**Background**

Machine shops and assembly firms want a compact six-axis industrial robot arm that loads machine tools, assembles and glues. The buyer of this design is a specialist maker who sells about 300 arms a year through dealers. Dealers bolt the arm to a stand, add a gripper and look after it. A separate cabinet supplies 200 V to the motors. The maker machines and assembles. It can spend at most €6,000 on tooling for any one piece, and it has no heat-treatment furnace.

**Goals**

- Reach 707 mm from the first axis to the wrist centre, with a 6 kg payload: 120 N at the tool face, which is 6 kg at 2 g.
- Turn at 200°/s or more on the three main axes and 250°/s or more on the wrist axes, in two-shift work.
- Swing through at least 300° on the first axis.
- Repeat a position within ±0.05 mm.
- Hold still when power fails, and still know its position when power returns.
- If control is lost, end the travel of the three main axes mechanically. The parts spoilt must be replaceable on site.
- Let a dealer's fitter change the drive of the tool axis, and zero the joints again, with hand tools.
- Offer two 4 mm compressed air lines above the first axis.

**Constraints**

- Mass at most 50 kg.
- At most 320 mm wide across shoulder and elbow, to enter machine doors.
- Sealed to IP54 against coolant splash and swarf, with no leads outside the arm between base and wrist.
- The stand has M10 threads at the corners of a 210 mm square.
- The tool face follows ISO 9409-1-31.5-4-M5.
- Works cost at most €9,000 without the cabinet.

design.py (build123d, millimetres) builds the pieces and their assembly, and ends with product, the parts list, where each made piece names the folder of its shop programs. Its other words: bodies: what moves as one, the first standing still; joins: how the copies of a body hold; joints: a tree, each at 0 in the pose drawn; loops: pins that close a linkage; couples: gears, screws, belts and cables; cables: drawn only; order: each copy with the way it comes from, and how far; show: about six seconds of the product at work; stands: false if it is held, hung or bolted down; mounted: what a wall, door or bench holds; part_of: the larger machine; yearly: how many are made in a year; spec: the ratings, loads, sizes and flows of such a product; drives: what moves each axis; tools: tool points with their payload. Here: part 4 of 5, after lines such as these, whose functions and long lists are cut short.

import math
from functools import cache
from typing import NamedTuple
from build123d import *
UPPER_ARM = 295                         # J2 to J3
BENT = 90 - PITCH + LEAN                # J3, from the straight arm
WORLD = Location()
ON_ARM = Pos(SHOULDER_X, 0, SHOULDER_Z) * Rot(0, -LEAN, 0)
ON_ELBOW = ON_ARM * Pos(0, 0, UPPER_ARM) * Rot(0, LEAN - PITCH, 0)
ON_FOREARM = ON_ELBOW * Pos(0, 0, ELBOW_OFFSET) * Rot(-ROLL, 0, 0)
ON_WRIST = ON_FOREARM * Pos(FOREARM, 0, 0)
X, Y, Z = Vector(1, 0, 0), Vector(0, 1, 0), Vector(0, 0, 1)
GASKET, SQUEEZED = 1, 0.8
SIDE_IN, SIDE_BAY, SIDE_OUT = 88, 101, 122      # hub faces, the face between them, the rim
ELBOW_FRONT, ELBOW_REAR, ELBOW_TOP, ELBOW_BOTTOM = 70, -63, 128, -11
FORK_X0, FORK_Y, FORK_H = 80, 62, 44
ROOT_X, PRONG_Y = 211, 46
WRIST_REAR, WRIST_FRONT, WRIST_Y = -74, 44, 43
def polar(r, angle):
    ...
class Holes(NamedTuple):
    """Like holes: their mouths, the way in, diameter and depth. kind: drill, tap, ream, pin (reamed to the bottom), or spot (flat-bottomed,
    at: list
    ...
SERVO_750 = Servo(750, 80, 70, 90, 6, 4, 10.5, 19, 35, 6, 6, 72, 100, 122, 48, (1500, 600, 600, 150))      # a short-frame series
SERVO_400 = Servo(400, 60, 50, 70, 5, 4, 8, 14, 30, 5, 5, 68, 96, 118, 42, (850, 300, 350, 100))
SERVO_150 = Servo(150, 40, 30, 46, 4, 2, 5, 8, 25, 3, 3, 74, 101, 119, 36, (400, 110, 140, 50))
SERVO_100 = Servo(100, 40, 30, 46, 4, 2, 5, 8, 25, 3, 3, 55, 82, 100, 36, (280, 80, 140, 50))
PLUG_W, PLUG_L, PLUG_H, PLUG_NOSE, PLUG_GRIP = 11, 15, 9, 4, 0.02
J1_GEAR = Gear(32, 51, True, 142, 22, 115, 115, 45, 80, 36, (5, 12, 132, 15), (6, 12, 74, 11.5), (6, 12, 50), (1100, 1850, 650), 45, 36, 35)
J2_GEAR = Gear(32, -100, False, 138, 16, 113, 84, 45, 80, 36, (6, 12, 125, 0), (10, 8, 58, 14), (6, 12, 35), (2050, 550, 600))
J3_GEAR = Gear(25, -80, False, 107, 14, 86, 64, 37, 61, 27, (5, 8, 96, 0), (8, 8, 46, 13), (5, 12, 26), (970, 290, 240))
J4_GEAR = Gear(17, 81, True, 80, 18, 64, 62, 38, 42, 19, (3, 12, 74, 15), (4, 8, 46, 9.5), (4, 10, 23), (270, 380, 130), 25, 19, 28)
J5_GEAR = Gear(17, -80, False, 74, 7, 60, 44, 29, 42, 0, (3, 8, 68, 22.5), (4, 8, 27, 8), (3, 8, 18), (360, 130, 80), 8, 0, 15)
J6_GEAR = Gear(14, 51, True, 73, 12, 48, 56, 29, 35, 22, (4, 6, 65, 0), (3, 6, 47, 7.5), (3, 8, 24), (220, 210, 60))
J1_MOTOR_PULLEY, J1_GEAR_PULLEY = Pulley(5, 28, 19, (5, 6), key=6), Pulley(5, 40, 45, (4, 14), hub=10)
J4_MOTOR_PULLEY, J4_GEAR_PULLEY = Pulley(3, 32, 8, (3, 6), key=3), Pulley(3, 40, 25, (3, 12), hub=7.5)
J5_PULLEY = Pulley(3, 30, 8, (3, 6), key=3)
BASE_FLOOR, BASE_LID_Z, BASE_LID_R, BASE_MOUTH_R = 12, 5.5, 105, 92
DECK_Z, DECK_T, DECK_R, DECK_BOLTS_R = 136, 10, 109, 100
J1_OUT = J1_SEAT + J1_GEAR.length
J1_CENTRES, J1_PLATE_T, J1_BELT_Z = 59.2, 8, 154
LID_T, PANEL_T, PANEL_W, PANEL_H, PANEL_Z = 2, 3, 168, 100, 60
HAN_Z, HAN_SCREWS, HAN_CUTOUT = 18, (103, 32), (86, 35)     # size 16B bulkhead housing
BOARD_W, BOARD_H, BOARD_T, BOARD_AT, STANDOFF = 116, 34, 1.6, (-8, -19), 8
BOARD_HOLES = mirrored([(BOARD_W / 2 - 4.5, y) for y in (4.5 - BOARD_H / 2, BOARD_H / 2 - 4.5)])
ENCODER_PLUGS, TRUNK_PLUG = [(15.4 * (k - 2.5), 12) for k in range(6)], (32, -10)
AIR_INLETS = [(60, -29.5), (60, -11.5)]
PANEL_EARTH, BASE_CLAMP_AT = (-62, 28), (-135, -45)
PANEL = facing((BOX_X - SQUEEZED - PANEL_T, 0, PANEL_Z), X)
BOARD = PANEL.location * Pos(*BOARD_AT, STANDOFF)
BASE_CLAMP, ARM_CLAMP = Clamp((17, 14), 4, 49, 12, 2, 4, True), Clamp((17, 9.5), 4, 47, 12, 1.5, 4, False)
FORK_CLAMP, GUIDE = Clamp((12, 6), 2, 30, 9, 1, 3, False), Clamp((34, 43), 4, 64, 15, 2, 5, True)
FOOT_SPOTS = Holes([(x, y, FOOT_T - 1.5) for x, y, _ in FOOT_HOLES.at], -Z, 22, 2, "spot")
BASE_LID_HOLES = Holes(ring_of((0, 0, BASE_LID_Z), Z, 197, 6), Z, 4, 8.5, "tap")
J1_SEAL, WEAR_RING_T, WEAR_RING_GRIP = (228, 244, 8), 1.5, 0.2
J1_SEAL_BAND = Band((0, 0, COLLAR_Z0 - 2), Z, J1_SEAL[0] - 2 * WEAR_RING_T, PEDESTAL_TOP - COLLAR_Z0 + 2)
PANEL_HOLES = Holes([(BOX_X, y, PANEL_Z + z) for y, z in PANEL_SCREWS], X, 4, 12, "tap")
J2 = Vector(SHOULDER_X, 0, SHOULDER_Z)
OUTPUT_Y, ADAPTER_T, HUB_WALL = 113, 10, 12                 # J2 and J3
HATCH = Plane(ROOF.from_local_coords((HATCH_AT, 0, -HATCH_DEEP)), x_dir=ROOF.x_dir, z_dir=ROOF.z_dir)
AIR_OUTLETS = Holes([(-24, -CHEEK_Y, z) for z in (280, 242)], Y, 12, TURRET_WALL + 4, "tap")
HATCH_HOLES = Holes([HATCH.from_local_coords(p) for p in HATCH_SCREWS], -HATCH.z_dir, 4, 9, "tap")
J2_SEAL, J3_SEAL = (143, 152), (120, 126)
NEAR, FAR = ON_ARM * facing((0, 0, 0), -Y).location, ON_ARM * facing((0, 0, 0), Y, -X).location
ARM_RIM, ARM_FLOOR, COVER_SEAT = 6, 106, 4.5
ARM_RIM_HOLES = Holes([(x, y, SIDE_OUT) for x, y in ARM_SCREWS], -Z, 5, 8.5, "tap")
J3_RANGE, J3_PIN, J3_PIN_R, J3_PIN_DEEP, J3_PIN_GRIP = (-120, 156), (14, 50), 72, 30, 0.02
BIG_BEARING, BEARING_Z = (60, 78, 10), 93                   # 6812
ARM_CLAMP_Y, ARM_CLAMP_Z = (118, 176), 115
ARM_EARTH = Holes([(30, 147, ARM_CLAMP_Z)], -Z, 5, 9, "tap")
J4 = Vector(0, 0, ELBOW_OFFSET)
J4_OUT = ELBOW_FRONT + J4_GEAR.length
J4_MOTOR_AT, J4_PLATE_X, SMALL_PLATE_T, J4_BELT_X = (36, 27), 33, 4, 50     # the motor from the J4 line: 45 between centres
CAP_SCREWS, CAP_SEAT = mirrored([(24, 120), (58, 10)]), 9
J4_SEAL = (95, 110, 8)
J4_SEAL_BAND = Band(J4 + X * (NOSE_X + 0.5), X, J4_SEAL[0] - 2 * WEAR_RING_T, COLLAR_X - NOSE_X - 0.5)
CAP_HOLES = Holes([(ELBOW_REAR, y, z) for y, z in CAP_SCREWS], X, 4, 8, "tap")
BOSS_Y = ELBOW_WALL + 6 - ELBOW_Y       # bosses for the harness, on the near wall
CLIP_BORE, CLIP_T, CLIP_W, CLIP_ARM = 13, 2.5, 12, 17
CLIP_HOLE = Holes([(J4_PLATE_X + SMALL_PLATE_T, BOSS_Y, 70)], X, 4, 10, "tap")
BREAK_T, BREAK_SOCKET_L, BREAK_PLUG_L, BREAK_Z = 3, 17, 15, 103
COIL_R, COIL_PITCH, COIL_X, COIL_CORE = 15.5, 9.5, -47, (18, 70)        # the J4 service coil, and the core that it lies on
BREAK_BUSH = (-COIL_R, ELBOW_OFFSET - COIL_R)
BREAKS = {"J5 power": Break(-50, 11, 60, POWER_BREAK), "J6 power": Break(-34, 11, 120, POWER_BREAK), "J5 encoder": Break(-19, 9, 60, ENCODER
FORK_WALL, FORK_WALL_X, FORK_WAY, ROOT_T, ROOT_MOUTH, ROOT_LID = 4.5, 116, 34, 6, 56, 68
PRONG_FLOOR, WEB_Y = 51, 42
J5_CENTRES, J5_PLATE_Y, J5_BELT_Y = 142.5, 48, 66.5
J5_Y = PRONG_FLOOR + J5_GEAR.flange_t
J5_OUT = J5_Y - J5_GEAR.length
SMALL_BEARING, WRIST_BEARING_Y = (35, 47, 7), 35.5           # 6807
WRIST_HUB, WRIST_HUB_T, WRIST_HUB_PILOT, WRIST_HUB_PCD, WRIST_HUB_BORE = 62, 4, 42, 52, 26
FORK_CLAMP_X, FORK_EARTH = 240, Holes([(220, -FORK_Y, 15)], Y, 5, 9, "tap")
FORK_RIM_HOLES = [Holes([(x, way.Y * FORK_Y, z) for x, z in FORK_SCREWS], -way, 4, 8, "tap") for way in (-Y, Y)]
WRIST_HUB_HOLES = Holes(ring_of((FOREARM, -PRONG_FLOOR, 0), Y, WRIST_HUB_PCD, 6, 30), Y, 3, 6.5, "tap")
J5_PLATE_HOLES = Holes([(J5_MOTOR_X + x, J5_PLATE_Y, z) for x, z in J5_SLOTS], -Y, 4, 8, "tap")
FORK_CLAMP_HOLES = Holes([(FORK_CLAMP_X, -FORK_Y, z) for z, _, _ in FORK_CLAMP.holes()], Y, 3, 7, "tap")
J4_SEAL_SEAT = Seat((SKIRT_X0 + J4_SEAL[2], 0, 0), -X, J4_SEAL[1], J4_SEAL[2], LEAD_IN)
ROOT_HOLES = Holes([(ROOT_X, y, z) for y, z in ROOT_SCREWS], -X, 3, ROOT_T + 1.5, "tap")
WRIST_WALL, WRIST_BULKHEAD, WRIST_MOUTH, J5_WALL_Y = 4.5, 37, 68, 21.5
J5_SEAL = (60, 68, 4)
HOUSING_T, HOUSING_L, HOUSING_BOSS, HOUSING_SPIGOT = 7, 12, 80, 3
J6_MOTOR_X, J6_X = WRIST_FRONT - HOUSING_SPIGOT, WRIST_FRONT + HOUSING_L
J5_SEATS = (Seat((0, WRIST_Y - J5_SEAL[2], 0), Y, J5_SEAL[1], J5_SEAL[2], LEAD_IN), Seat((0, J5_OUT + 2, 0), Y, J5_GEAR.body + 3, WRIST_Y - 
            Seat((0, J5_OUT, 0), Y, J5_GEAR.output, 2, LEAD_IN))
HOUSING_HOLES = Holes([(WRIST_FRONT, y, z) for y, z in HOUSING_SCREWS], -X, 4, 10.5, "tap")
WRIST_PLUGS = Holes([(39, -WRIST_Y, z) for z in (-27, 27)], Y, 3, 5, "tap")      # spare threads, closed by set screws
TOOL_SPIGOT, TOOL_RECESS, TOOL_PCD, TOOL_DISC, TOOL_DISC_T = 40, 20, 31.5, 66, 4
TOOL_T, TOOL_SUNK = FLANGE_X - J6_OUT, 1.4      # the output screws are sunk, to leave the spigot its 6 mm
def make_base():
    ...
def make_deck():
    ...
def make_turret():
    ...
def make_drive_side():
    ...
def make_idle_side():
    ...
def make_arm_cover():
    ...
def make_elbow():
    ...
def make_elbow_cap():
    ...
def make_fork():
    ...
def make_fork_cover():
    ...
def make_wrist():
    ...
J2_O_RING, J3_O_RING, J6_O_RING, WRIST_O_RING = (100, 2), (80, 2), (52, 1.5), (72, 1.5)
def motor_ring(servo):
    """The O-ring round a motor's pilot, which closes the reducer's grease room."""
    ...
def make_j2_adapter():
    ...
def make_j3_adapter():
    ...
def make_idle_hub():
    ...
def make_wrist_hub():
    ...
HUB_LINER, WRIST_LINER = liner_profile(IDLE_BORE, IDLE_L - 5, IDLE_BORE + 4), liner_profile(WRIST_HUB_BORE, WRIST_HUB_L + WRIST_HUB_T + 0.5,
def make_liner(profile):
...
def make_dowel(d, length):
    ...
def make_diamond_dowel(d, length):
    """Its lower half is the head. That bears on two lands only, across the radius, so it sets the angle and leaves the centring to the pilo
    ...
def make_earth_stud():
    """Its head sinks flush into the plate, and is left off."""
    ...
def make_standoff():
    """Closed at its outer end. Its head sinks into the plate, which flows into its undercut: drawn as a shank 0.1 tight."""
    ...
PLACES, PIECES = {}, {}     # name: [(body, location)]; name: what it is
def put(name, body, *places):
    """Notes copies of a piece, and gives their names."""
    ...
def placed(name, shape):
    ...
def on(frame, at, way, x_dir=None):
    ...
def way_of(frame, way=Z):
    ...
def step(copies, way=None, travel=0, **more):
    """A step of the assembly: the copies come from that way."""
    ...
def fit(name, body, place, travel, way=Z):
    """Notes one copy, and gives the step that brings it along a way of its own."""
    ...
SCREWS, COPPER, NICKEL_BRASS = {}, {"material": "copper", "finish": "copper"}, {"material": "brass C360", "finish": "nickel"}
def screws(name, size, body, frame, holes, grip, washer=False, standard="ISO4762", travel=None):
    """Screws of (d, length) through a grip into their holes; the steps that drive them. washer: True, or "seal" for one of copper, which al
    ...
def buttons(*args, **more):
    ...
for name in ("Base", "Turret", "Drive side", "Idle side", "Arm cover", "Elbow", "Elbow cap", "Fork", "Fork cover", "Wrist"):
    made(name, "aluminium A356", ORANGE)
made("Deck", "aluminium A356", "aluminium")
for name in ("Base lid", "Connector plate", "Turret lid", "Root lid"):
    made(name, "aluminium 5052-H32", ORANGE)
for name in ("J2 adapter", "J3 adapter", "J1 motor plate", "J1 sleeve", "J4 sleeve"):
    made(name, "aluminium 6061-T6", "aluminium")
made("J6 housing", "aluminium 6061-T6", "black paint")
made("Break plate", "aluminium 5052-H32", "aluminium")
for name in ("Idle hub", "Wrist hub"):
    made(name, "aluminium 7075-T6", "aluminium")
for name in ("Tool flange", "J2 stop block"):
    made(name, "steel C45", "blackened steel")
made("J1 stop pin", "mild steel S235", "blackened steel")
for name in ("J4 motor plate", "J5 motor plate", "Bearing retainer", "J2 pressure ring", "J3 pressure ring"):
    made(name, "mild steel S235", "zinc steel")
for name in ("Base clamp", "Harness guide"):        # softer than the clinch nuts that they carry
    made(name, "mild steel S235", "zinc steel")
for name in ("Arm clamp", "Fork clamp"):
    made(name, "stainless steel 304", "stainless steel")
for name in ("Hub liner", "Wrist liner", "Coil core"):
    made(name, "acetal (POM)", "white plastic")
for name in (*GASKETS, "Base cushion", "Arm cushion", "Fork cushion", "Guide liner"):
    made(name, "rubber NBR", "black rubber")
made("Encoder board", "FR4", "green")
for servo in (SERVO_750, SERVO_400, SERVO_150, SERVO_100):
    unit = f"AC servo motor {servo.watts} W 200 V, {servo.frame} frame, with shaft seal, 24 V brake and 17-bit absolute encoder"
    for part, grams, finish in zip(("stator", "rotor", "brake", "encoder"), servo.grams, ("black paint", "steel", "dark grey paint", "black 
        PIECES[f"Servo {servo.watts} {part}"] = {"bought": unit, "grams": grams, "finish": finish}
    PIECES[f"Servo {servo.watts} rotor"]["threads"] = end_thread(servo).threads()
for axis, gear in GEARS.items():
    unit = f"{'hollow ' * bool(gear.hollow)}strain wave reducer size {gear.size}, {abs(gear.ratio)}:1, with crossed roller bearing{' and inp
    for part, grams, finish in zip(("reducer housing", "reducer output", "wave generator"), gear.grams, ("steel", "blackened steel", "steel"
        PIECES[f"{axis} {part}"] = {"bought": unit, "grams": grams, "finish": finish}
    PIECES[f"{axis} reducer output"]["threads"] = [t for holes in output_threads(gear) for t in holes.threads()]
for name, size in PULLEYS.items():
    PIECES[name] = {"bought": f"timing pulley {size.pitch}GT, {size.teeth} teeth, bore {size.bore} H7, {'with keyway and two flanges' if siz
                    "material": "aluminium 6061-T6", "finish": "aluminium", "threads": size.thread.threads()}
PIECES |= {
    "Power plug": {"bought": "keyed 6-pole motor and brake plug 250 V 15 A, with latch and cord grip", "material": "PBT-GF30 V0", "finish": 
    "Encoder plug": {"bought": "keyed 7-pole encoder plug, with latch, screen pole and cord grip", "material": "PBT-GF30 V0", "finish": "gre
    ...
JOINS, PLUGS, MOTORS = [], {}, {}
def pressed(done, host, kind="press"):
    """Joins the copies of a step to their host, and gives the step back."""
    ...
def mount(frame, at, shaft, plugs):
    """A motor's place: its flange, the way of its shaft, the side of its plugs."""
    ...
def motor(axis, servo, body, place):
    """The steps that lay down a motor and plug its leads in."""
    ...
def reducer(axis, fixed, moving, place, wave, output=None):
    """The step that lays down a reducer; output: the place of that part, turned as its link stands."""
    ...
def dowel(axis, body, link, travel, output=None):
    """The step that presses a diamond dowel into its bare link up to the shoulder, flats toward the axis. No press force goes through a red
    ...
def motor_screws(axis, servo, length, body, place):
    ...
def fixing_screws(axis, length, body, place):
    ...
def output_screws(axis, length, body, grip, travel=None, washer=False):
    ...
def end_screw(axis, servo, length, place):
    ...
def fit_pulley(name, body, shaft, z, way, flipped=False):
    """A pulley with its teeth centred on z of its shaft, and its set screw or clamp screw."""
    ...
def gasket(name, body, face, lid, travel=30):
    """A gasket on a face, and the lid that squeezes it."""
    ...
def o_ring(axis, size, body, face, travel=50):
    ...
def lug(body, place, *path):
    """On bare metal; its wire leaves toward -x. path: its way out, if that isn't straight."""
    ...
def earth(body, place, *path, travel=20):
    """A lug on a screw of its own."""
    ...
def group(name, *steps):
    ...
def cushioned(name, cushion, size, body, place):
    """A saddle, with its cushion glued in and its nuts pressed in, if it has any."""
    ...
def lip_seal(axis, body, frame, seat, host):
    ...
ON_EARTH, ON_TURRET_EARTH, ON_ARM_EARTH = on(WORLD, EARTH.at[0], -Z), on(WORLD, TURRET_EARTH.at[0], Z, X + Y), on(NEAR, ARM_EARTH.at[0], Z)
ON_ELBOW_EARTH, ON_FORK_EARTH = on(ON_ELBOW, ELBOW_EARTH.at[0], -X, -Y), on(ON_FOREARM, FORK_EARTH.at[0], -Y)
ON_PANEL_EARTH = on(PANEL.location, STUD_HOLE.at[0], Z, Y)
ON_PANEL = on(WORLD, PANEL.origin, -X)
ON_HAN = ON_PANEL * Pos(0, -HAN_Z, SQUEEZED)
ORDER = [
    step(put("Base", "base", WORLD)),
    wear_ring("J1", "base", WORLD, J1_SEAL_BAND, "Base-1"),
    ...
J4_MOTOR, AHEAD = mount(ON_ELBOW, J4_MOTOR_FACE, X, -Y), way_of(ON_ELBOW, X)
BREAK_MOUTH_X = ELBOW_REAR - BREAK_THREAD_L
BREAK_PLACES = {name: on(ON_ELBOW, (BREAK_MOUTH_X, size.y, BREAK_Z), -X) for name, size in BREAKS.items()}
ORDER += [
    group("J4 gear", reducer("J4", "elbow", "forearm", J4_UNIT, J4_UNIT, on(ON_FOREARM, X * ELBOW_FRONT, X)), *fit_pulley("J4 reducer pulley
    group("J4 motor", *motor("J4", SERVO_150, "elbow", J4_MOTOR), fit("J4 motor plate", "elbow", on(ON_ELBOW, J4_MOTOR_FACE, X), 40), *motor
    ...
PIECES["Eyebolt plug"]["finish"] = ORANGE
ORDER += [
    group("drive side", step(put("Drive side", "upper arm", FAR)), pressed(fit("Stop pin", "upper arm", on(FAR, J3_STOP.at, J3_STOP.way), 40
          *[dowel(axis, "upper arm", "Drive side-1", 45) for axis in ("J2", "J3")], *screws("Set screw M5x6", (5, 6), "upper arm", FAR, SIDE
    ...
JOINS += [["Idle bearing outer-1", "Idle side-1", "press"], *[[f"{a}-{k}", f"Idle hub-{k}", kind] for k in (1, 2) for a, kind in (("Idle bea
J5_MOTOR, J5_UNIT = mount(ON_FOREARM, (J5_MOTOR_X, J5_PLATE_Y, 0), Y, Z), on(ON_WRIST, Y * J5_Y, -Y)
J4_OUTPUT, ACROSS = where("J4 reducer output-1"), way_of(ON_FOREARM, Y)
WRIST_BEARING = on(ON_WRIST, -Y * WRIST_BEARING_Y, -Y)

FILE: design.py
ORDER += [
    group("fork", step(put("Fork", "forearm", ON_FOREARM)), dowel("J4", "forearm", "Fork-1", 45), lip_seal("J4", "forearm", ON_FOREARM, J4_SEAL_SEAT, "Fork-1")),
    step(["@fork"], AHEAD, 60),
    *output_screws("J4", 16, "forearm", FORK_WALL_X - J4_OUT, 270, True),
    fit("J4 sleeve", "forearm", J4_OUTPUT * Pos(0, 0, J4_GEAR.length), 330),
    *screws("Sleeve screw", (3, 8), "forearm", J4_OUTPUT, output_threads(J4_GEAR)[1], SLEEVE_T, travel=270),
    pressed(fit("J4 bush", "forearm", J4_OUTPUT * Pos(0, 0, J4_GEAR.length + SLEEVE_T), 270), "J4 sleeve-1"),
    *gasket("Root gasket", "forearm", on(ON_FOREARM, X * ROOT_X, X), "Root lid", 150),
    *buttons("Root lid screw", (3, 8), "forearm", ON_FOREARM, ROOT_HOLES, SQUEEZED + LID_T, travel=150),
    group("wrist", step(put("Wrist", "wrist", ON_WRIST)), dowel("J5", "wrist", "Wrist-1", 25, J5_UNIT), lip_seal("J5", "wrist", ON_WRIST, J5_SEATS[0], "Wrist-1"),
          step(put("Wrist bearing inner", "forearm", WRIST_BEARING) + put("Wrist bearing outer", "wrist", WRIST_BEARING), -ACROSS, 20),
          *screws("Set screw M3x4", (3, 4), "wrist", ON_WRIST, WRIST_PLUGS, 0, standard="ISO4026")),
    step(["@wrist"], AHEAD, 130),
    group("J5 gear", reducer("J5", "forearm", "wrist", J5_UNIT, J5_UNIT), *fit_pulley("J5 pulley", "J5 input", J5_UNIT, J5_Y - J5_BELT_Y, -Z)),
    step(["@J5 gear"], ACROSS, 50),
    *fixing_screws("J5", 12, "forearm", J5_UNIT),
    *output_screws("J5", 10, "wrist", J5_OUT - J5_WALL_Y - 4, 110),
    fit("Wrist hub", "forearm", on(ON_WRIST, -Y * PRONG_FLOOR, Y), 40, -Z),
    *screws("Wrist hub screw", (3, 8), "forearm", ON_FOREARM, WRIST_HUB_HOLES, WRIST_HUB_T),
    pressed(fit("Wrist liner", "forearm", on(ON_WRIST, -Y * (PRONG_FLOOR + WRIST_HUB_T), -Y), 35), "Wrist hub-1"),
    group("J5 motor", *motor("J5", SERVO_100, "forearm", J5_MOTOR), fit("J5 motor plate", "forearm", J5_MOTOR, 40), *motor_screws("J5", SERVO_100, 10, "forearm", J5_MOTOR),
          *fit_pulley("J5 pulley", "J5 rotor", J5_MOTOR, J5_BELT_Y - J5_PLATE_Y, Z)),
    step(["@J5 motor"], ACROSS, 130),
    step(put("J5 belt", "forearm", on(ON_WRIST, Y * J5_BELT_Y, Y, -X)), in_place="threaded"),
    *screws("J5 plate screw", (4, 10), "forearm", ON_FOREARM, J5_PLATE_HOLES, SMALL_PLATE_T, True, travel=35),
    *earth("forearm", ON_FORK_EARTH),
]
JOINS += [["Wrist bearing outer-1", "Wrist-1", "press"], ["Wrist bearing inner-1", "Wrist hub-1", "press"]]

# ---------------------------------------------------------------- J6 and the tool flange
J6_MOTOR, J6_UNIT, ON_HOUSING = mount(ON_WRIST, X * J6_MOTOR_X, X, -Y), on(ON_WRIST, X * J6_X, X), on(ON_WRIST, X * WRIST_FRONT, X)
ORDER += [
    group("J6 drive", *motor("J6", SERVO_100, "wrist", J6_MOTOR), fit("J6 housing", "wrist", ON_HOUSING, 40), *motor_screws("J6", SERVO_100, 12, "wrist", J6_MOTOR),
          o_ring("J6", J6_O_RING, "wrist", J6_UNIT), reducer("J6", "wrist", "flange", J6_UNIT, J6_MOTOR * Pos(0, 0, J6_X - J6_MOTOR_X)),
          *fixing_screws("J6", 20, "wrist", J6_UNIT), *end_screw("J6", SERVO_100, 8, J6_MOTOR), o_ring("Wrist", WRIST_O_RING, "wrist", on(ON_WRIST, X * WRIST_FRONT, -X), 120),
          pressed(step(put("Cable tie", "wrist", J6_MOTOR * Pos(0, 0, TIE_X - J6_MOTOR_X)), in_place="tied"), MOTORS["J6"][0], "tie")),
    step(["@J6 drive"], AHEAD, 120),
    *screws("Housing screw", (4, 16), "wrist", ON_WRIST, HOUSING_HOLES, HOUSING_T, travel=60),
    group("tool flange", step(put("Tool flange", "flange", J6_UNIT * Pos(0, 0, J6_GEAR.length))), dowel("J6", "flange", "Tool flange-1", 15)),
    step(["@tool flange"], AHEAD, 20),
    *output_screws("J6", 8, "flange", TOOL_DISC_T - TOOL_SUNK),
    # The J6 drive is plugged in outside the wrist; as it goes in, its leads are drawn back into their loop in the prong, and the saddle goes over them.
    cushioned("Fork clamp", "Fork cushion", FORK_CLAMP, "forearm", on(ON_FOREARM, (FORK_CLAMP_X, -FORK_Y, 0), -Y, Z)),
    step(["@Fork clamp 1"], -ACROSS, 20),
    *buttons("Fork clamp screw", (3, 6), "forearm", ON_FOREARM, FORK_CLAMP_HOLES, FORK_CLAMP.t),
]
PIECES["J6 reducer screw"]["finish"] = PIECES["J6 output screw"]["finish"] = "steel"

# ---------------------------------------------------------------- connector plate and covers
HAN_NUTS = put("Clinch nut M4", "base", *[PANEL.location * Pos(p) for p in HAN_NUT_HOLES.at])
ORDER += [
    group("panel", step(put("Connector plate", "base", PANEL.location)), step(HAN_NUTS, X, 10),
          step(put("Standoff", "base", *[PANEL.location * Pos(p[0], p[1], 0) for p in STANDOFF_HOLES.at]), -X, 15),
          pressed(fit("Earth stud", "base", ON_PANEL_EARTH * Pos(0, 0, -PANEL_T), 20, -Z), "Connector plate-1"), *lug("base", ON_PANEL_EARTH),
          fit("Washer M5", "base", ON_PANEL_EARTH * Pos(0, 0, LOCK_T + LUG_T), 20), fit("Earth nut", "base", ON_PANEL_EARTH * Pos(0, 0, LOCK_T + LUG_T + WASHERS[5][2]), 20),
          step(put("Inlet seal", "base", *[ON_PANEL * Pos(x, -y, 0) for x, y in AIR_INLETS]), -X, 10),
          step(put("Air inlet", "base", *[ON_PANEL * Pos(x, -y, INLET_SEAL[2]) for x, y in AIR_INLETS]), -X, 25),
          step(put("Inlet nut", "base", *[PANEL.location * Pos(x, y, PANEL_T) for x, y in AIR_INLETS]), X, 25),
          fit("Connector gasket", "base", ON_HAN * Pos(0, 0, -(SQUEEZED + GASKET) / 2), 15),
          step(put("Connector", "base", ON_HAN) + put("Connector lever", "base", ON_HAN, ON_HAN * Rot(0, 0, 180)), -X, 40),
          *screws("Connector screw", (4, 14), "base", ON_HAN, HAN_HOLES, HAN_FLANGE_T, "seal", travel=60),
          fit("Encoder board", "base", BOARD, 30), *screws("Board screw", (3, 6), "base", BOARD, Holes([(x, y, 0) for x, y in BOARD_HOLES], -Z, 0, 0), BOARD_T, travel=25)),
    fit("Panel gasket", "base", PANEL.location * Pos(0, 0, PANEL_T + (SQUEEZED - GASKET) / 2), 20, -Z),
    step(["@panel"], -X, 50),
    *buttons("Panel screw", (4, 12), "base", WORLD, PANEL_HOLES, SQUEEZED + PANEL_T),
    *gasket("Base gasket", "base", on(WORLD, Z * BASE_LID_Z, -Z), "Base lid"),
    *buttons("Base lid screw", (4, 10), "base", WORLD, BASE_LID_HOLES, SQUEEZED + LID_T),
    *gasket("Turret gasket", "turret", HATCH.location, "Turret lid", 40),
    *buttons("Turret lid screw", (4, 10), "turret", WORLD, HATCH_HOLES, SQUEEZED + LID_T),
    fit("Cap gasket", "elbow", on(ON_ELBOW, X * (ELBOW_REAR - (SQUEEZED + GASKET) / 2), X), 30, -Z),
    fit("Elbow cap", "elbow", ON_ELBOW, 30, -X),
    *screws("Cap screw", (4, 16), "elbow", ON_ELBOW, CAP_HOLES, SQUEEZED + CAP_SEAT, travel=80),
]
for side, body in ((NEAR, "idle side"), (FAR, "upper arm")):
    ORDER += [*gasket("Arm gasket", body, side * Pos(0, 0, SIDE_OUT), "Arm cover"), *screws("Arm cover screw", (5, 12), body, side, ARM_RIM_HOLES, SQUEEZED + COVER_SEAT, travel=30)]
for way, rim in zip((-Y, Y), FORK_RIM_HOLES):
    ORDER += [*gasket("Fork gasket", "forearm", on(ON_FOREARM, way * FORK_Y, way), "Fork cover"), *screws("Fork cover screw", (4, 12), "forearm", ON_FOREARM, rim, SQUEEZED + COVER_SEAT, travel=30)]
# The foot has four bolt holes; two diagonal ones carry bolts.
BOLTED = [Pos(p) for p in FOOT_SPOTS.at if p[0] * p[1] > 0]
for seat in BOLTED:
    way_in = [(0, 0, 35), (0, seat.position.Y, 0)]
    ORDER += [step(put("Washer M10", "base", seat), path=way_in), step(put("Foot bolt", "base", seat * Pos(0, 0, WASHERS[10][2])), path=way_in)]
PIECES["Washer M10"] = {"bought": "ISO7089 M10"}
JOINS += [[copy, "Connector plate-1", "press"] for copy in HAN_NUTS + [f"Standoff-{k}" for k in (1, 2, 3, 4)]]      # self-clinching

# ================================================================ the harness
# Inside the arm a lead has no jacket: it is loose, greased, fine-stranded 600 V ETFE cores in a braided sleeve 0.2 thick, which bear 360 degrees of twist a metre and more.
# The cores are 1.7 across for 0.75 mm2, 1.5 for 0.5, 1.3 for 0.34 and 1 for 0.14; an encoder's screened pair is 2.4.
POWER_D, SIGNAL_D, TUBE_D, EARTH_D = dict(J1=5, J2=5, J3=4.5, J4=4, J5=4, J6=4), 4, 4, 2.2
LAY, BUSH_LAY, ROUND_LAY, BEND = 4.2, 6.2, 4.7, 3.1        # spacing in the bundle, its radius in the J1 bush and in the clip, bend radius in diameters
FLAT_BEND, EDGE_BEND, LOOP_BEND = 16.5, 22, 35      # of the main bundle's middle


class Corner(NamedTuple):
    """Where a run of the harness turns. r: its bend radius, if that is more than the lead's least; wide: the way in which a bundle lies wide as it comes here."""
    body: str
    at: Vector
    r: float = 0
    wide: Vector = None


def point(frame, *at):
    return (frame * Pos(*at)).position


def via(body, frame, *points, r=0):
    return [Corner(body, point(frame, *p), r) for p in points]


def round_y(r, angle, y):
    return (X * r + Y * y).rotate(Axis.Y, angle)


RUN_Y, RUN_Z = ARM_CLAMP_Z + ARM_CLAMP.high / 2, BASE_FLOOR + BASE_CLAMP.high / 2
J3, ARM_ACROSS = point(ON_ARM, 0, 0, UPPER_ARM), way_of(ON_ARM, X)
CLIP_AT = (CLIP_HOLE.at[0][0] - CLIP_BORE / 2 - CLIP_T, BOSS_Y + CLIP_ARM)
INTO_J2, OUT_OF_J3 = 137, 180 - BENT        # the angles about Y at which the bundle meets these axes
SPIRAL = [round_y(48, 38 - 60 * k, y) for k, y in enumerate((-59, -59, -58, -54, -49, -44, -41))]
# The main bundle crosses J1, J2 and J3 on their axes, and has a loop at each; it is laid untwisted at the middle of each range.
# From grip to grip its shortest lead is free for 580, 430 and 515 mm, which take 295, 275 and 270 degrees a metre at the ends of the ranges.
SLACK = [       # so that the connector plate can be drawn out to change the cell or the board
    Corner("base", Vector(-136, 42, 84), 0, -X), Corner("base", Vector(-136, 42, 28), EDGE_BEND), Corner("base", Vector(BASE_CLAMP_AT[0] - 40, BASE_CLAMP_AT[1], RUN_Z), EDGE_BEND)]
J1_LOOP = [     # from the base clamp round the front of the pedestal, and up through the sleeve to the bush
    Corner("base", Vector(*BASE_CLAMP_AT, RUN_Z), 0, Y),
    *via("base", WORLD, (-118, BASE_CLAMP_AT[1], RUN_Z), (-88, -60, 25), (52, -80, 30), (94, 10, 36), (55, 82, 42), r=LOOP_BEND), *via("base", WORLD, (0, 66, 46), (0, 0, 50), r=25),
    Corner("base", Vector(0, 0, DECK_Z - 10)), Corner("turret", Vector(0, 0, J1_OUT - BUSH_L), 0, Vector(polar(1, -36))), Corner("turret", Vector(0, 0, J1_OUT + 5))]
J2_LOOP = [     # through the guide and the idle hub, and round the arm's lower lobe to the first clamp
    *via("turret", WORLD, (0, 0, 254), (23, -54, 254), r=EDGE_BEND), Corner("turret", J2 + round_y(60, INTO_J2, -54), LOOP_BEND, X.rotate(Axis.Y, INTO_J2 - 90)),
    Corner("turret", J2 - Y * 88, FLAT_BEND), Corner("idle side", J2 - Y * RUN_Y, FLAT_BEND),
    *via("idle side", WORLD, *[J2 + round_y(r, INTO_J2 - angle, -RUN_Y) for r, angle in ((38, 0), (59, 44), (47, 92))], r=EDGE_BEND),
    *via("idle side", NEAR, (0, ARM_CLAMP_Y[0] - 22, RUN_Y), r=LOOP_BEND)]
J3_LOOP = [     # from the second clamp through the idle hub, and once round the motor's tail
    Corner("idle side", J3 - Y * RUN_Y, FLAT_BEND, ARM_ACROSS), Corner("elbow", J3 - Y * 79, FLAT_BEND), *via("elbow", ON_ELBOW, round_y(35, OUT_OF_J3, -60), SPIRAL[0], r=EDGE_BEND),
    *via("elbow", ON_ELBOW, *SPIRAL[1:], r=LOOP_BEND)]
IN_CLIP = via("elbow", ON_ELBOW, (*CLIP_AT, 50), (*CLIP_AT, CLIP_HOLE.at[0][2]), r=EDGE_BEND)
CORE = (0, 0.5)     # the earth wire's place in the bundle


def strand(route, places):
    """One lead's corners along a bundle's route; places: where it lies in the bundle at each corner."""
    corners, wide = [], None
    for k, (corner, (u, v)) in enumerate(zip(route, places)):
        runs = [(b.at - a.at).normalized() for a, b in zip(route[max(k - 1, 0):k + 1], route[max(k, 1):k + 2])]
        inward, onward = runs[0], runs[-1]
        if corner.wide is not None:
            lay = (corner.wide - inward * corner.wide.dot(inward)).normalized()
            wide = -lay if wide is not None and lay.dot(wide) < 0 else lay
        off, mitre = wide * u + inward.cross(wide) * v, (inward + onward).normalized()
        r = corner.r and corner.r - off.dot((onward - inward * onward.dot(inward)).normalized()) if 0 < k < len(route) - 1 else 0
        corners.append(Corner(corner.body, corner.at + off - inward * (off.dot(mitre) / inward.dot(mitre)), r))
        wide -= mitre * 2 * wide.dot(mitre)
    return corners


def trunk(column, row):
    """A lead's corners in the main bundle, which is 4 by 3 up to the turret, 4 by 2 in the arm, and round in the J1 bush and the clip."""
    low, high = (column * LAY, row * LAY), (column * LAY, (row - 0.5) * LAY)
    bush = low if max(abs(column), abs(row)) < 1 else tuple(map(math.copysign, polar(BUSH_LAY, 36 * abs(row) if abs(column) > 1 else 72), low))
    ring = high if (column, row) == CORE else tuple(map(math.copysign, polar(ROUND_LAY, 22.5 if abs(column) > 1 else 67.5), high))
    return strand(SLACK + J1_LOOP + J2_LOOP + J3_LOOP + IN_CLIP, [low] * (len(SLACK + J1_LOOP) - 2) + [bush, bush, low] + [high] * (len(J2_LOOP + J3_LOOP) - 1) + [ring] * len(IN_CLIP))


def lead(d, finish, corners):
    """A cable along straight runs, with every corner bent round."""
    through = [(corners[0].body, corners[0].at, corners[1].at - corners[0].at)]
    for a, b, c in zip(corners, corners[1:], corners[2:]):
        inward, onward = (b.at - a.at).normalized(), (c.at - b.at).normalized()
        turn, r = inward.get_angle(onward), max(b.r, BEND * d)
        if turn < 4:
            through.append((b.body, b.at, inward + onward))
            continue
        start, toward, steps = b.at - inward * r * math.tan(math.radians(turn / 2)), (onward - inward * onward.dot(inward)).normalized(), math.ceil(turn / 35)
        for cos, sin in (polar(1, turn * k / steps) for k in range(steps + 1)):
            at = start + inward * r * sin + toward * r * (1 - cos)
            if (at - through[-1][1]).length > 1.5:
                through.append((b.body, at, inward * cos + toward * sin))
    through.append((corners[-1].body, corners[-1].at, corners[-1].at - corners[-2].at))
    return {"d": d, "finish": finish, "through": [[body, [round(v, 2) for v in at], [round(v, 3) for v in way.normalized()]] for body, at, way in through]}


def into_plug(body, axis, which, way, run):
    """A lead's last run, onto the face of its plug that looks that way."""
    plug = PLUGS[axis][which]
    face = Vector(way.X * PLUG_W / 2, way.Y * PLUG_L / 2, (1 + way.Z) * PLUG_H / 2)
    return via(body, plug, face + way * run, face)


def over_j1(column, row, z):
    """A lead that leaves the bundle over the J1 sleeve."""
    corners = trunk(column, row)[:len(SLACK + J1_LOOP)]
    return [*corners, Corner("turret", Vector(corners[-1].at.X, corners[-1].at.Y, z))]


def from_panel(start, run, corners):
    """From a point on the connector plate, straight out and on to its corners."""
    return [*via("base", WORLD, start, start + X * run), *corners]


def slack(z):
    """The loop of a lead that stays in the base."""
    return via("base", WORLD, (-150, -68, z), (-112, -68, z))


def pole(y, z=0):
    return Vector(PANEL.origin.X + HAN_INSERT - SQUEEZED, y, PANEL_Z + HAN_Z + z)


def header(at):
    return point(BOARD, *at, BOARD_T)


def inlet(k):
    return point(PANEL.location, *AIR_INLETS[k], INLET_TAIL - INLET_SEAL[2])


def outlet(k, run):
    tail = Vector(AIR_OUTLETS.at[k]) + Y * OUTLET_TAIL
    return via("turret", WORLD, tail + Y * run, tail)


def into_lug(body, place, run=14):
    return via(body, place, (-LUG_L - run, 0, LOCK_T + 2), (-LUG_L, 0, LOCK_T + 2))


def out_of_lug(body, place, run=14):
    return into_lug(body, place, run)[::-1]


def over_clip(column, row, z):
    """A lead that leaves the bundle above the clip in the elbow."""
    corners = trunk(column, row)
    return [*corners, Corner("elbow", corners[-1].at + way_of(ON_ELBOW) * (z - CLIP_HOLE.at[0][2]))]


def to_break(column, row, name, z):
    return [*over_clip(column, row, z), *via("elbow", BREAK_PLACES[name], (0, 0, -BREAK_SOCKET_L - 22), (0, 0, -BREAK_SOCKET_L))]


def round_j4(x, r, angle):
    return J4 + (X * x + Y * r).rotate(Axis.X, angle)


# The forearm's bundle, 2 by 2 round the earth wire, lies in a coil on a core behind J4, and runs out of it onto the axis and through the sleeve.
# J4 winds the coil half a turn tighter or looser, to a radius of 14 or 17; the shortest lead is free for 590 mm between the two bushes.
COIL_CORNERS = [(COIL_X + COIL_PITCH * (k + 1.5) / 6, COIL_R / math.cos(math.radians(30)), 300 + 60 * k) for k in range(34)]
RUN_OUT = [(COIL_CORNERS[-1][0] + x, r, COIL_CORNERS[-1][2] + angle) for x, r, angle in ((12, 18, 54), (23, 9, 70), (32, 0, 0))]
BREAK_LOOP_X = BREAK_MOUTH_X - BREAK_PLUG_L - 20
J4_COIL = [
    Corner("elbow", point(ON_ELBOW, BREAK_LOOP_X, BREAK_BUSH[0], BREAK_Z), 0, AHEAD), *via("elbow", ON_ELBOW, (BREAK_LOOP_X, *BREAK_BUSH), (COIL_X, *BREAK_BUSH), r=COIL_R),
    *[Corner("elbow", point(ON_ELBOW, round_j4(*c)), COIL_R, AHEAD.cross(way_of(ON_ELBOW, Z.rotate(Axis.X, c[2] - 30)))) for c in COIL_CORNERS],
    *via("elbow", ON_ELBOW, *[round_j4(*c) for c in RUN_OUT], r=COIL_R),
    *[Corner("forearm", point(ON_FOREARM, x, 0, 0), 0, ACROSS) for x in (J4_OUT - BUSH_L, 131)]]


def along_j4(u, v):
    return strand(J4_COIL, [(u * LAY, v * LAY)] * len(J4_COIL))[1:]


def from_break(name, u, v):
    return [*via("elbow", BREAK_PLACES[name], (0, 0, BREAK_PLUG_L), (0, 0, BREAK_MOUTH_X - BREAK_LOOP_X - u * LAY)), *along_j4(u, v)]


def to_wrist(which, z, y, end):
    """Round the J5 motor and along the near prong; then a loop round J5, which pays out 110 mm when the J6 drive is drawn. The lead is free to twist from the J4 bush to the tie."""
    run = -FORK_Y - FORK_CLAMP.high / 2
    loop = [(-45, run, z), (-22, y, 27), (29, y, 27), (29, y, -27), (-3, y, -27), (-3, y, end)]
    face = J6_MOTOR_X + SERVO_100.sockets()[which].origin.Z + PLUG_L / 2
    return [*via("forearm", ON_FOREARM, (134, run, z), (FORK_CLAMP_X, run, z)), *via("forearm", ON_WRIST, *loop), *into_plug("wrist", "J6", which, -Y, -3 - face)]


POWER = {
    "J2": [*over_j1(-0.5, -1, 300), *into_plug("turret", "J2", 0, Z, 30)],
    "J3": [*over_clip(1.5, 1, 95), *via("elbow", ON_ELBOW, (-34, -42, 94)), *into_plug("elbow", "J3", 0, X, 26)],
    "J4": [*over_clip(-1.5, 1, 118), *into_plug("elbow", "J4", 0, -Y, 30)],
    "J5": to_break(0.5, 1, "J5 power", 106),
    "J6": to_break(-0.5, 1, "J6 power", 113),
}
SIGNAL = {
    "J2": [*over_j1(0.5, -1, 285), *into_plug("turret", "J2", 1, Z, 40)],
    "J3": [*over_clip(1.5, 0, 89), *via("elbow", ON_ELBOW, (-25, -38, 85)), *into_plug("elbow", "J3", 1, X, 25)],
    "J4": [*over_clip(-1.5, 0, 90), *via("elbow", ON_ELBOW, (28, -8, 90)), *into_plug("elbow", "J4", 1, -Y, 60)],
    "J5": to_break(0.5, 0, "J5 encoder", 100),
    "J6": to_break(-0.5, 0, "J6 encoder", 104),
}
AIR = [[*over_j1(-1.5, -1, 275), *outlet(0, 40)], [*over_j1(1.5, -1, 275), *via("turret", WORLD, (-45, -5, 275)), *outlet(1, 30)]]
EARTH_RUN = trunk(*CORE)[len(SLACK + J1_LOOP) + 1:][:len(J2_LOOP) - 1], over_clip(*CORE, 86)[len(SLACK + J1_LOOP + J2_LOOP):]
EARTHS = [
    from_panel(pole(-38, 12), 14, [*via("base", PANEL.location, (PANEL_EARTH[0], 4, 34)), *into_lug("base", ON_PANEL_EARTH, 9)]),
    [*out_of_lug("base", ON_PANEL_EARTH, 9), *via("base", WORLD, (-165, -62, 64), (-165, -55, 101), (-165, 66, 101), (-140, 66, 101), (-130, -62, 100), (-5, -62, 106)), *into_lug("base", ON_EARTH)],
    [*out_of_lug("base", ON_EARTH), *via("base", WORLD, (-5, -56, 100), (-122, -56, 94)), *over_j1(*CORE, 250), *via("turret", WORLD, (-85, 5, 250)), *into_lug("turret", ON_TURRET_EARTH)],
    [*out_of_lug("turret", ON_TURRET_EARTH), *via("turret", WORLD, (-70, -20, 254)), *EARTH_RUN[0], *via("idle side", NEAR, (0, ARM_CLAMP_Y[0] + 9, RUN_Y)), *into_lug("idle side", ON_ARM_EARTH, ARM_EARTH.at[0][0] - LUG_L)],
    [*out_of_lug("idle side", ON_ARM_EARTH, ARM_EARTH.at[0][0] - LUG_L), *via("idle side", NEAR, (0, ARM_CLAMP_Y[1] - 9, RUN_Y)), *EARTH_RUN[1], *via("elbow", ON_ELBOW, (-48, -32, 82), (-48, -28, 34)), *into_lug("elbow", ON_ELBOW_EARTH)],
    [*out_of_lug("elbow", ON_ELBOW_EARTH), *via("elbow", ON_ELBOW, (BREAK_LOOP_X, -26, 26)), *along_j4(0, 0), *via("forearm", ON_FOREARM, (131, -64.6, 15)), *into_lug("forearm", ON_FORK_EARTH)],
]

# Supply, all from the cabinet through the one connector. The cabinet has the 16 A mains fuse; each of its drives limits its motor's current and trips on overload;
# its two-channel stop circuit cuts the drives, and the brakes then close.
#   motor rails  three phases, 200 V, one servo drive each, on the connector's 16 A poles. Rated: J1 and J2 4.2 A, J3 2.6 A, J4 1.4 A, J5 and J6 1 A.
#                The drives' limits hold each reducer to its peak torque: J1 7.4 A, J2 8.1 A, J3 4.9 A, J4 2.1 A, J5 2.3 A, J6 1.5 A
#   brake rail   24 V, one output each, on the 10 A poles: J1 and J2 0.45 A, J3 0.35 A, J4 to J6 0.3 A
#                each motor's phases and earth, twisted together, and its brake pair (2 x 0.14 mm2) are one orange lead: 4 x 0.75 mm2 for J1 and J2, 4 x 0.5 for J3, 4 x 0.34 for J4 to J6.
#                The earthed castings are their screen; the cable from the cabinet has its own, which ends on the connector's housing
#   encoder rail 5 V, 6 x 0.1 A, and six RS-485 pairs: grey lead from the screened module to the board, one green lead (a screened pair and 3 x 0.14 mm2) from there to each encoder plug;
#                the board carries the screens through to the cabinet
#   backup rail  3.6 V, 0.3 mA, from the cell on the board, through a 100 ohm resistor and a diode, in the same green leads
#   earth        one uncut green and yellow wire, 1.25 mm2, doubled into each lug: connector, its plate, J1 deck, turret, idle side, elbow, fork. No plug lies in it.
#                The wrist has its own motor's earth. Covers and lids are bonded by their screws, on seats and in threads that are masked from paint; the drive side holds no wiring
#   forearm      the four J5 and J6 leads part at the break plate under the elbow's cap. Power and encoder plugs differ in size and poles, J5 and J6 in their keys: each fits one socket only
#   user air     two blue 4 mm tubes, from the connector plate to the outlets on the turret
# The bundle is gripped on both sides of each joint: base clamp, J1 bush, two arm clamps, clip, two J4 bushes and the tie on the J6 motor. The fork clamp only holds its leads down in the prong.
# Leads and tubes are drawn as plain round cords that end on the faces of their plugs
CABLES = [
    *[lead(POWER_D[axis], "orange rubber", from_panel(pole(-36 + 8 * k), 17, corners)) for k, (axis, corners) in enumerate(POWER.items())],
    lead(POWER_D["J1"], "orange rubber", from_panel(pole(8, -10), 22, [*slack(66), *into_plug("base", "J1", 0, -X, 50)])),
    lead(POWER_D["J5"], "orange rubber", [*from_break("J5 power", 0.5, 0.5), *into_plug("forearm", "J5", 0, X, 16)]),
    lead(POWER_D["J6"], "orange rubber", [*from_break("J6 power", 0.5, -0.5), *to_wrist(0, -2.5, -65.7, 5)]),
    *[lead(SIGNAL_D, "green rubber", from_panel(header(at), 26, corners)) for at, corners in zip(ENCODER_PLUGS, SIGNAL.values())],
    lead(SIGNAL_D, "green rubber", from_panel(header(ENCODER_PLUGS[5]), 18, [*slack(44), *into_plug("base", "J1", 1, -X, 40)])),
    lead(SIGNAL_D, "green rubber", [*from_break("J5 encoder", -0.5, 0.5), *into_plug("forearm", "J5", 1, X, 26)]),
    lead(SIGNAL_D, "green rubber", [*from_break("J6 encoder", -0.5, -0.5), *to_wrist(1, 2.5, -61, 0)]),
    lead(6, "grey rubber", via("base", WORLD, pole(24, 6), pole(24, 6) + X * 36, Vector(pole(0).X + 36, *tuple(header(TRUNK_PLUG))[1:]), header(TRUNK_PLUG))),
    *[lead(EARTH_D, "#9ab820 rubber", corners) for corners in EARTHS],
    *[lead(TUBE_D, "blue plastic", from_panel(inlet(k), 24 - 8 * k, [*via("base", WORLD, (-172 - 8 * k, 68 - 6 * k, 90)), *corners])) for k, corners in enumerate(AIR)],
]

if __name__ == "__main__":
    assembly = Compound(children=[
        *placed("Base", make_base()),  # Base
        *placed("Deck", make_deck()),  # Deck
        *placed("Turret", make_turret()),  # Turret
        *placed("Drive side", make_drive_side()),  # Drive side
        *placed("Idle side", make_idle_side()),  # Idle side
        *placed("Arm cover", make_arm_cover()),  # Arm cover
        *placed("Elbow", make_elbow()),  # Elbow
        *placed("Elbow cap", make_elbow_cap()),  # Elbow cap
        *placed("Fork", make_fork()),  # Fork
        *placed("Fork cover", make_fork_cover()),  # Fork cover
        *placed("Wrist", make_wrist()),  # Wrist
        *placed("J6 housing", make_j6_housing()),  # J6 housing
        *placed("Tool flange", make_tool_flange()),  # Tool flange
        *placed("Base lid", make_base_lid()),  # Base lid
        *placed("Connector plate", make_connector_plate()),  # Connector plate
        *placed("Turret lid", make_turret_lid()),  # Turret lid
        *placed("Root lid", make_root_lid()),  # Root lid
        *placed("J2 adapter", make_j2_adapter()),  # J2 adapter
        *placed("J3 adapter", make_j3_adapter()),  # J3 adapter
        *placed("Idle hub", make_idle_hub()),  # Idle hub
        *placed("Wrist hub", make_wrist_hub()),  # Wrist hub
        *placed("Bearing retainer", make_bearing_retainer()),  # Bearing retainer
        *placed("J2 pressure ring", make_pressure_ring(J2_GEAR)),  # J2 pressure ring
        *placed("J3 pressure ring", make_pressure_ring(J3_GEAR)),  # J3 pressure ring
        *placed("J1 stop pin", make_pin(J1_PIN_PROFILE, J1_PIN_THREAD)),  # J1 stop pin
        *placed("Coil core", make_pin(CORE_PROFILE, CORE_THREAD)),  # Coil core
        *placed("J2 stop block", make_j2_stop_block()),  # J2 stop block
        *placed("Break plate", make_break_plate()),  # Break plate
        *placed("Hub liner", make_liner(HUB_LINER)),  # Hub liner
        *placed("Wrist liner", make_liner(WRIST_LINER)),  # Wrist liner
        *placed("J1 motor plate", make_j1_motor_plate()),  # J1 motor plate
        *placed("J4 motor plate", make_j4_motor_plate()),  # J4 motor plate
        *placed("J5 motor plate", make_j5_motor_plate()),  # J5 motor plate
        *placed("J1 motor pulley", make_pulley(J1_MOTOR_PULLEY)),  # J1 motor pulley
        *placed("J1 reducer pulley", make_pulley(J1_GEAR_PULLEY)),  # J1 reducer pulley
        *placed("J4 motor pulley", make_pulley(J4_MOTOR_PULLEY)),  # J4 motor pulley
        *placed("J4 reducer pulley", make_pulley(J4_GEAR_PULLEY)),  # J4 reducer pulley
        *placed("J5 pulley", make_pulley(J5_PULLEY)),  # J5 pulley
        *placed("J1 sleeve", make_j1_sleeve()),  # J1 sleeve
        *placed("J4 sleeve", make_j4_sleeve()),  # J4 sleeve
        *placed("Base clamp", make_base_clamp()),  # Base clamp
        *placed("Harness guide", make_harness_guide()),  # Harness guide
        *placed("Arm clamp", make_arm_clamp()),  # Arm clamp
        *placed("Fork clamp", make_fork_clamp()),  # Fork clamp
        *placed("Base cushion", make_cushion(BASE_CLAMP)),  # Base cushion
        *placed("Guide liner", make_cushion(GUIDE)),  # Guide liner
        *placed("Arm cushion", make_cushion(ARM_CLAMP)),  # Arm cushion
        *placed("Fork cushion", make_cushion(FORK_CLAMP)),  # Fork cushion
        *placed("Encoder board", make_encoder_board()),  # Encoder board
        *placed("Base gasket", make_gasket("Base gasket")),  # Base gasket
        *placed("Panel gasket", make_gasket("Panel gasket")),  # Panel gasket
        *placed("Turret gasket", make_gasket("Turret gasket")),  # Turret gasket
        *placed("Arm gasket", make_gasket("Arm gasket")),  # Arm gasket
        *placed("Cap gasket", make_gasket("Cap gasket")),  # Cap gasket
        *placed("Root gasket", make_gasket("Root gasket")),  # Root gasket
        *placed("Fork gasket", make_gasket("Fork gasket")),  # Fork gasket
        *placed("Servo 750 stator", make_stator(SERVO_750)),  # Servo 750 stator
        *placed("Servo 750 rotor", make_rotor(SERVO_750)),  # Servo 750 rotor
        *placed("Servo 750 brake", make_brake(SERVO_750)),  # Servo 750 brake
        *placed("Servo 750 encoder", make_encoder(SERVO_750)),  # Servo 750 encoder
        *placed("Servo 400 stator", make_stator(SERVO_400)),  # Servo 400 stator
        *placed("Servo 400 rotor", make_rotor(SERVO_400)),  # Servo 400 rotor
        *placed("Servo 400 brake", make_brake(SERVO_400)),  # Servo 400 brake
        *placed("Servo 400 encoder", make_encoder(SERVO_400)),  # Servo 400 encoder
        *placed("Servo 150 stator", make_stator(SERVO_150)),  # Servo 150 stator
        *placed("Servo 150 rotor", make_rotor(SERVO_150)),  # Servo 150 rotor
        *placed("Servo 150 brake", make_brake(SERVO_150)),  # Servo 150 brake
        *placed("Servo 150 encoder", make_encoder(SERVO_150)),  # Servo 150 encoder
        *placed("Servo 100 stator", make_stator(SERVO_100)),  # Servo 100 stator
        *placed("Servo 100 rotor", make_rotor(SERVO_100)),  # Servo 100 rotor
        *placed("Servo 100 brake", make_brake(SERVO_100)),  # Servo 100 brake
        *placed("Servo 100 encoder", make_encoder(SERVO_100)),  # Servo 100 encoder
        *placed("Power plug", make_plug()),  # Power plug
        *placed("Encoder plug", make_plug()),  # Encoder plug
        *placed("Break socket J5 power", make_break_socket(BREAKS["J5 power"])),  # Break socket J5 power
        *placed("Break socket J6 power", make_break_socket(BREAKS["J6 power"])),  # Break socket J6 power
        *placed("Break socket J5 encoder", make_break_socket(BREAKS["J5 encoder"])),  # Break socket J5 encoder
        *placed("Break socket J6 encoder", make_break_socket(BREAKS["J6 encoder"])),  # Break socket J6 encoder
        *placed("Break nut M12", make_break_nut(12)),  # Break nut M12
        *placed("Break nut M9", make_break_nut(9)),  # Break nut M9
        *placed("Break plug J5 power", make_break_plug(BREAKS["J5 power"])),  # Break plug J5 power
        *placed("Break plug J6 power", make_break_plug(BREAKS["J6 power"])),  # Break plug J6 power
        *placed("Break plug J5 encoder", make_break_plug(BREAKS["J5 encoder"])),  # Break plug J5 encoder
        *placed("Break plug J6 encoder", make_break_plug(BREAKS["J6 encoder"])),  # Break plug J6 encoder
        *placed("J1 bush", make_bush(J1_SLEEVE)),  # J1 bush
        *placed("J4 bush", make_bush(J4_SLEEVE)),  # J4 bush
        *placed("Harness clip", make_harness_clip()),  # Harness clip
        *placed("Cable tie", make_cable_tie()),  # Cable tie
        *placed("J1 reducer housing", make_gear_housing(J1_GEAR, SERVO_750)),  # J1 reducer housing
        *placed("J1 reducer output", make_gear_output(J1_GEAR)),  # J1 reducer output
        *placed("J1 wave generator", make_wave_generator(J1_GEAR, SERVO_750, J1_SHOULDER)),  # J1 wave generator
        *placed("J2 reducer housing", make_gear_housing(J2_GEAR, SERVO_750)),  # J2 reducer housing
        *placed("J2 reducer output", make_gear_output(J2_GEAR)),  # J2 reducer output
        *placed("J2 wave generator", make_wave_generator(J2_GEAR, SERVO_750, ADAPTER_T)),  # J2 wave generator
        *placed("J3 reducer housing", make_gear_housing(J3_GEAR, SERVO_400)),  # J3 reducer housing
        *placed("J3 reducer output", make_gear_output(J3_GEAR)),  # J3 reducer output
        *placed("J3 wave generator", make_wave_generator(J3_GEAR, SERVO_400, ADAPTER_T)),  # J3 wave generator
        *placed("J4 reducer housing", make_gear_housing(J4_GEAR, SERVO_150)),  # J4 reducer housing
        *placed("J4 reducer output", make_gear_output(J4_GEAR)),  # J4 reducer output
        *placed("J4 wave generator", make_wave_generator(J4_GEAR, SERVO_150, J4_SHOULDER)),  # J4 wave generator
        *placed("J5 reducer housing", make_gear_housing(J5_GEAR, SERVO_100)),  # J5 reducer housing
        *placed("J5 reducer output", make_gear_output(J5_GEAR)),  # J5 reducer output
        *placed("J5 wave generator", make_wave_generator(J5_GEAR, SERVO_100)),  # J5 wave generator
        *placed("J6 reducer housing", make_gear_housing(J6_GEAR, SERVO_100)),  # J6 reducer housing
        *placed("J6 reducer output", make_gear_output(J6_GEAR)),  # J6 reducer output
        *placed("J6 wave generator", make_wave_generator(J6_GEAR, SERVO_100, J6_X - J6_MOTOR_X)),  # J6 wave generator
        *placed("J1 belt", make_belt(J1_GEAR_PULLEY, J1_MOTOR_PULLEY, J1_CENTRES)),  # J1 belt
        *placed("J4 belt", make_belt(J4_GEAR_PULLEY, J4_MOTOR_PULLEY, math.hypot(*J4_MOTOR_AT))),  # J4 belt
        *placed("J5 belt", make_belt(J5_PULLEY, J5_PULLEY, J5_CENTRES)),  # J5 belt
        *placed("Idle bearing inner", make_race(BIG_BEARING, False)),  # Idle bearing inner
        *placed("Idle bearing outer", make_race(BIG_BEARING, True)),  # Idle bearing outer
        *placed("Wrist bearing inner", make_race(SMALL_BEARING, False)),  # Wrist bearing inner
        *placed("Wrist bearing outer", make_race(SMALL_BEARING, True)),  # Wrist bearing outer
        *placed("Circlip", make_circlip()),  # Circlip
        *placed("J1 lip seal", make_lip_seal(J1_SEAL)),  # J1 lip seal
        *placed("J4 lip seal", make_lip_seal(J4_SEAL)),  # J4 lip seal
        *placed("J5 lip seal", make_lip_seal(J5_SEAL)),  # J5 lip seal
        *placed("J1 wear ring", make_wear_ring(J1_SEAL_BAND)),  # J1 wear ring
        *placed("J4 wear ring", make_wear_ring(J4_SEAL_BAND)),  # J4 wear ring
        *placed("J2 face seal", make_face_seal(J2_SEAL)),  # J2 face seal
        *placed("J3 face seal", make_face_seal(J3_SEAL)),  # J3 face seal
        *placed("J2 O-ring", make_o_ring(J2_O_RING)),  # J2 O-ring
        *placed("J3 O-ring", make_o_ring(J3_O_RING)),  # J3 O-ring
        *placed("J6 O-ring", make_o_ring(J6_O_RING)),  # J6 O-ring
        *placed("Wrist O-ring", make_o_ring(WRIST_O_RING)),  # Wrist O-ring
        *placed("J2 motor O-ring", make_o_ring(motor_ring(SERVO_750))),  # J2 motor O-ring
        *placed("J3 motor O-ring", make_o_ring(motor_ring(SERVO_400))),  # J3 motor O-ring
        *placed("Stop pin", make_dowel(*J3_PIN)),  # Stop pin
        *placed("J3 buffer", make_buffer()),  # J3 buffer
        *placed("J2 stop pad", make_stop_pad()),  # J2 stop pad
        *placed("Air outlet", make_air_outlet()),  # Air outlet
        *placed("Air inlet", make_air_inlet()),  # Air inlet
        *placed("Connector", make_connector()),  # Connector
        *placed("Connector gasket", make_connector_gasket()),  # Connector gasket
        *placed("Connector lever", make_lever()),  # Connector lever
        *placed("Deck dowel", make_dowel(6, 16)),  # Deck dowel
        *placed("Dowel 6x12", make_diamond_dowel(6, 12)),  # Dowel 6x12
        *placed("Dowel 5x12", make_diamond_dowel(5, 12)),  # Dowel 5x12
        *placed("Dowel 4x10", make_diamond_dowel(4, 10)),  # Dowel 4x10
        *placed("Dowel 3x8", make_diamond_dowel(3, 8)),  # Dowel 3x8
        *placed("Standoff", make_standoff()),  # Standoff
        *placed("Washer M4", make_ring(*WASHERS[4])),  # Washer M4
        *placed("Washer M5", make_ring(*WASHERS[5])),  # Washer M5
        *placed("Washer M6", make_ring(*WASHERS[6])),  # Washer M6
        *placed("Washer M10", make_ring(*WASHERS[10])),  # Washer M10
        *placed("Sealing washer M4", make_ring(*SEAL_RINGS[4])),  # Sealing washer M4
        *placed("Sealing washer M5", make_ring(*SEAL_RINGS[5])),  # Sealing washer M5
        *placed("Inlet seal", make_ring(*INLET_SEAL)),  # Inlet seal
        *placed("Inlet nut", make_nut(10)),  # Inlet nut
        *placed("Outlet nut", make_nut(12)),  # Outlet nut
        *placed("Foot bolt", make_foot_bolt()),  # Foot bolt
        *placed("Clinch nut M4", make_clinch_nut(4)),  # Clinch nut M4
        *placed("Clinch nut M5", make_clinch_nut(5)),  # Clinch nut M5
        *placed("Earth lug", make_earth_lug()),  # Earth lug
        *placed("Earth stud", make_earth_stud()),  # Earth stud
        *placed("Earth nut", make_nut(5)),  # Earth nut
        *placed("Lock washer", make_ring(5.3, 10, LOCK_T)),  # Lock washer
        *placed("Base clamp screw", make_screw(*SCREWS["Base clamp screw"])),  # Base clamp screw
        *placed("J1 motor screw", make_screw(*SCREWS["J1 motor screw"])),  # J1 motor screw
        *placed("Set screw M5x6", make_screw(*SCREWS["Set screw M5x6"])),  # Set screw M5x6
        *placed("J1 hub screw", make_screw(*SCREWS["J1 hub screw"])),  # J1 hub screw
        *placed("Stop block screw", make_screw(*SCREWS["Stop block screw"])),  # Stop block screw
        *placed("Turret plug", make_screw(*SCREWS["Turret plug"])),  # Turret plug
        *placed("J1 reducer screw", make_screw(*SCREWS["J1 reducer screw"])),  # J1 reducer screw
        *placed("J1 plate screw", make_screw(*SCREWS["J1 plate screw"])),  # J1 plate screw
        *placed("Earth screw", make_screw(*SCREWS["Earth screw"])),  # Earth screw
        *placed("Deck screw", make_screw(*SCREWS["Deck screw"])),  # Deck screw
        *placed("J1 output screw", make_screw(*SCREWS["J1 output screw"])),  # J1 output screw
        *placed("Sleeve screw", make_screw(*SCREWS["Sleeve screw"])),  # Sleeve screw
        *placed("Guide screw", make_screw(*SCREWS["Guide screw"])),  # Guide screw
        *placed("J2 motor screw", make_screw(*SCREWS["J2 motor screw"])),  # J2 motor screw
        *placed("J2 end screw", make_screw(*SCREWS["J2 end screw"])),  # J2 end screw
        *placed("J2 reducer screw", make_screw(*SCREWS["J2 reducer screw"])),  # J2 reducer screw
        *placed("Idle hub screw", make_screw(*SCREWS["Idle hub screw"])),  # Idle hub screw
        *placed("J4 motor screw", make_screw(*SCREWS["J4 motor screw"])),  # J4 motor screw
        *placed("J3 motor screw", make_screw(*SCREWS["J3 motor screw"])),  # J3 motor screw
        *placed("J3 end screw", make_screw(*SCREWS["J3 end screw"])),  # J3 end screw
        *placed("J4 reducer screw", make_screw(*SCREWS["J4 reducer screw"])),  # J4 reducer screw
        *placed("J4 plate screw", make_screw(*SCREWS["J4 plate screw"])),  # J4 plate screw
        *placed("J4 hub screw", make_screw(*SCREWS["J4 hub screw"])),  # J4 hub screw
        *placed("Clip screw", make_screw(*SCREWS["Clip screw"])),  # Clip screw
        *placed("Core screw", make_screw(*SCREWS["Core screw"])),  # Core screw
        *placed("Break plate screw", make_screw(*SCREWS["Break plate screw"])),  # Break plate screw
        *placed("J3 reducer screw", make_screw(*SCREWS["J3 reducer screw"])),  # J3 reducer screw
        *placed("Eyebolt plug", make_screw(*SCREWS["Eyebolt plug"])),  # Eyebolt plug
        *placed("J2 output screw", make_screw(*SCREWS["J2 output screw"])),  # J2 output screw
        *placed("J3 output screw", make_screw(*SCREWS["J3 output screw"])),  # J3 output screw
        *placed("Retainer screw", make_screw(*SCREWS["Retainer screw"])),  # Retainer screw
        *placed("Arm clamp screw", make_screw(*SCREWS["Arm clamp screw"])),  # Arm clamp screw
        *placed("J4 output screw", make_screw(*SCREWS["J4 output screw"])),  # J4 output screw
        *placed("Root lid screw", make_screw(*SCREWS["Root lid screw"])),  # Root lid screw
        *placed("Set screw M3x4", make_screw(*SCREWS["Set screw M3x4"])),  # Set screw M3x4
        *placed("Set screw M3x6", make_screw(*SCREWS["Set screw M3x6"])),  # Set screw M3x6
        *placed("J5 reducer screw", make_screw(*SCREWS["J5 reducer screw"])),  # J5 reducer screw
        *placed("J5 output screw", make_screw(*SCREWS["J5 output screw"])),  # J5 output screw
        *placed("Wrist hub screw", make_screw(*SCREWS["Wrist hub screw"])),  # Wrist hub screw
        *placed("J5 motor screw", make_screw(*SCREWS["J5 motor screw"])),  # J5 motor screw
        *placed("J5 plate screw", make_screw(*SCREWS["J5 plate screw"])),  # J5 plate screw
        *placed("Fork clamp screw", make_screw(*SCREWS["Fork clamp screw"])),  # Fork clamp screw
        *placed("J6 motor screw", make_screw(*SCREWS["J6 motor screw"])),  # J6 motor screw
        *placed("J6 reducer screw", make_screw(*SCREWS["J6 reducer screw"])),  # J6 reducer screw
        *placed("J6 end screw", make_screw(*SCREWS["J6 end screw"])),  # J6 end screw
        *placed("Housing screw", make_screw(*SCREWS["Housing screw"])),  # Housing screw
        *placed("J6 output screw", make_screw(*SCREWS["J6 output screw"])),  # J6 output screw
        *placed("Connector screw", make_screw(*SCREWS["Connector screw"])),  # Connector screw
        *placed("Board screw", make_screw(*SCREWS["Board screw"])),  # Board screw
        *placed("Panel screw", make_screw(*SCREWS["Panel screw"])),  # Panel screw
        *placed("Base lid screw", make_screw(*SCREWS["Base lid screw"])),  # Base lid screw
        *placed("Turret lid screw", make_screw(*SCREWS["Turret lid screw"])),  # Turret lid screw
        *placed("Cap screw", make_screw(*SCREWS["Cap screw"])),  # Cap screw
        *placed("Arm cover screw", make_screw(*SCREWS["Arm cover screw"])),  # Arm cover screw
        *placed("Fork cover screw", make_screw(*SCREWS["Fork cover screw"])),  # Fork cover screw
    ])


def hinge(name, fixed, moving, frame, axis, *travel):
    return {"name": name, "type": "hinge", "on": fixed, "moves": moving, "at": tuple(frame.position), "axis": tuple(way_of(frame, axis)), **({"range": travel} if travel else {})}
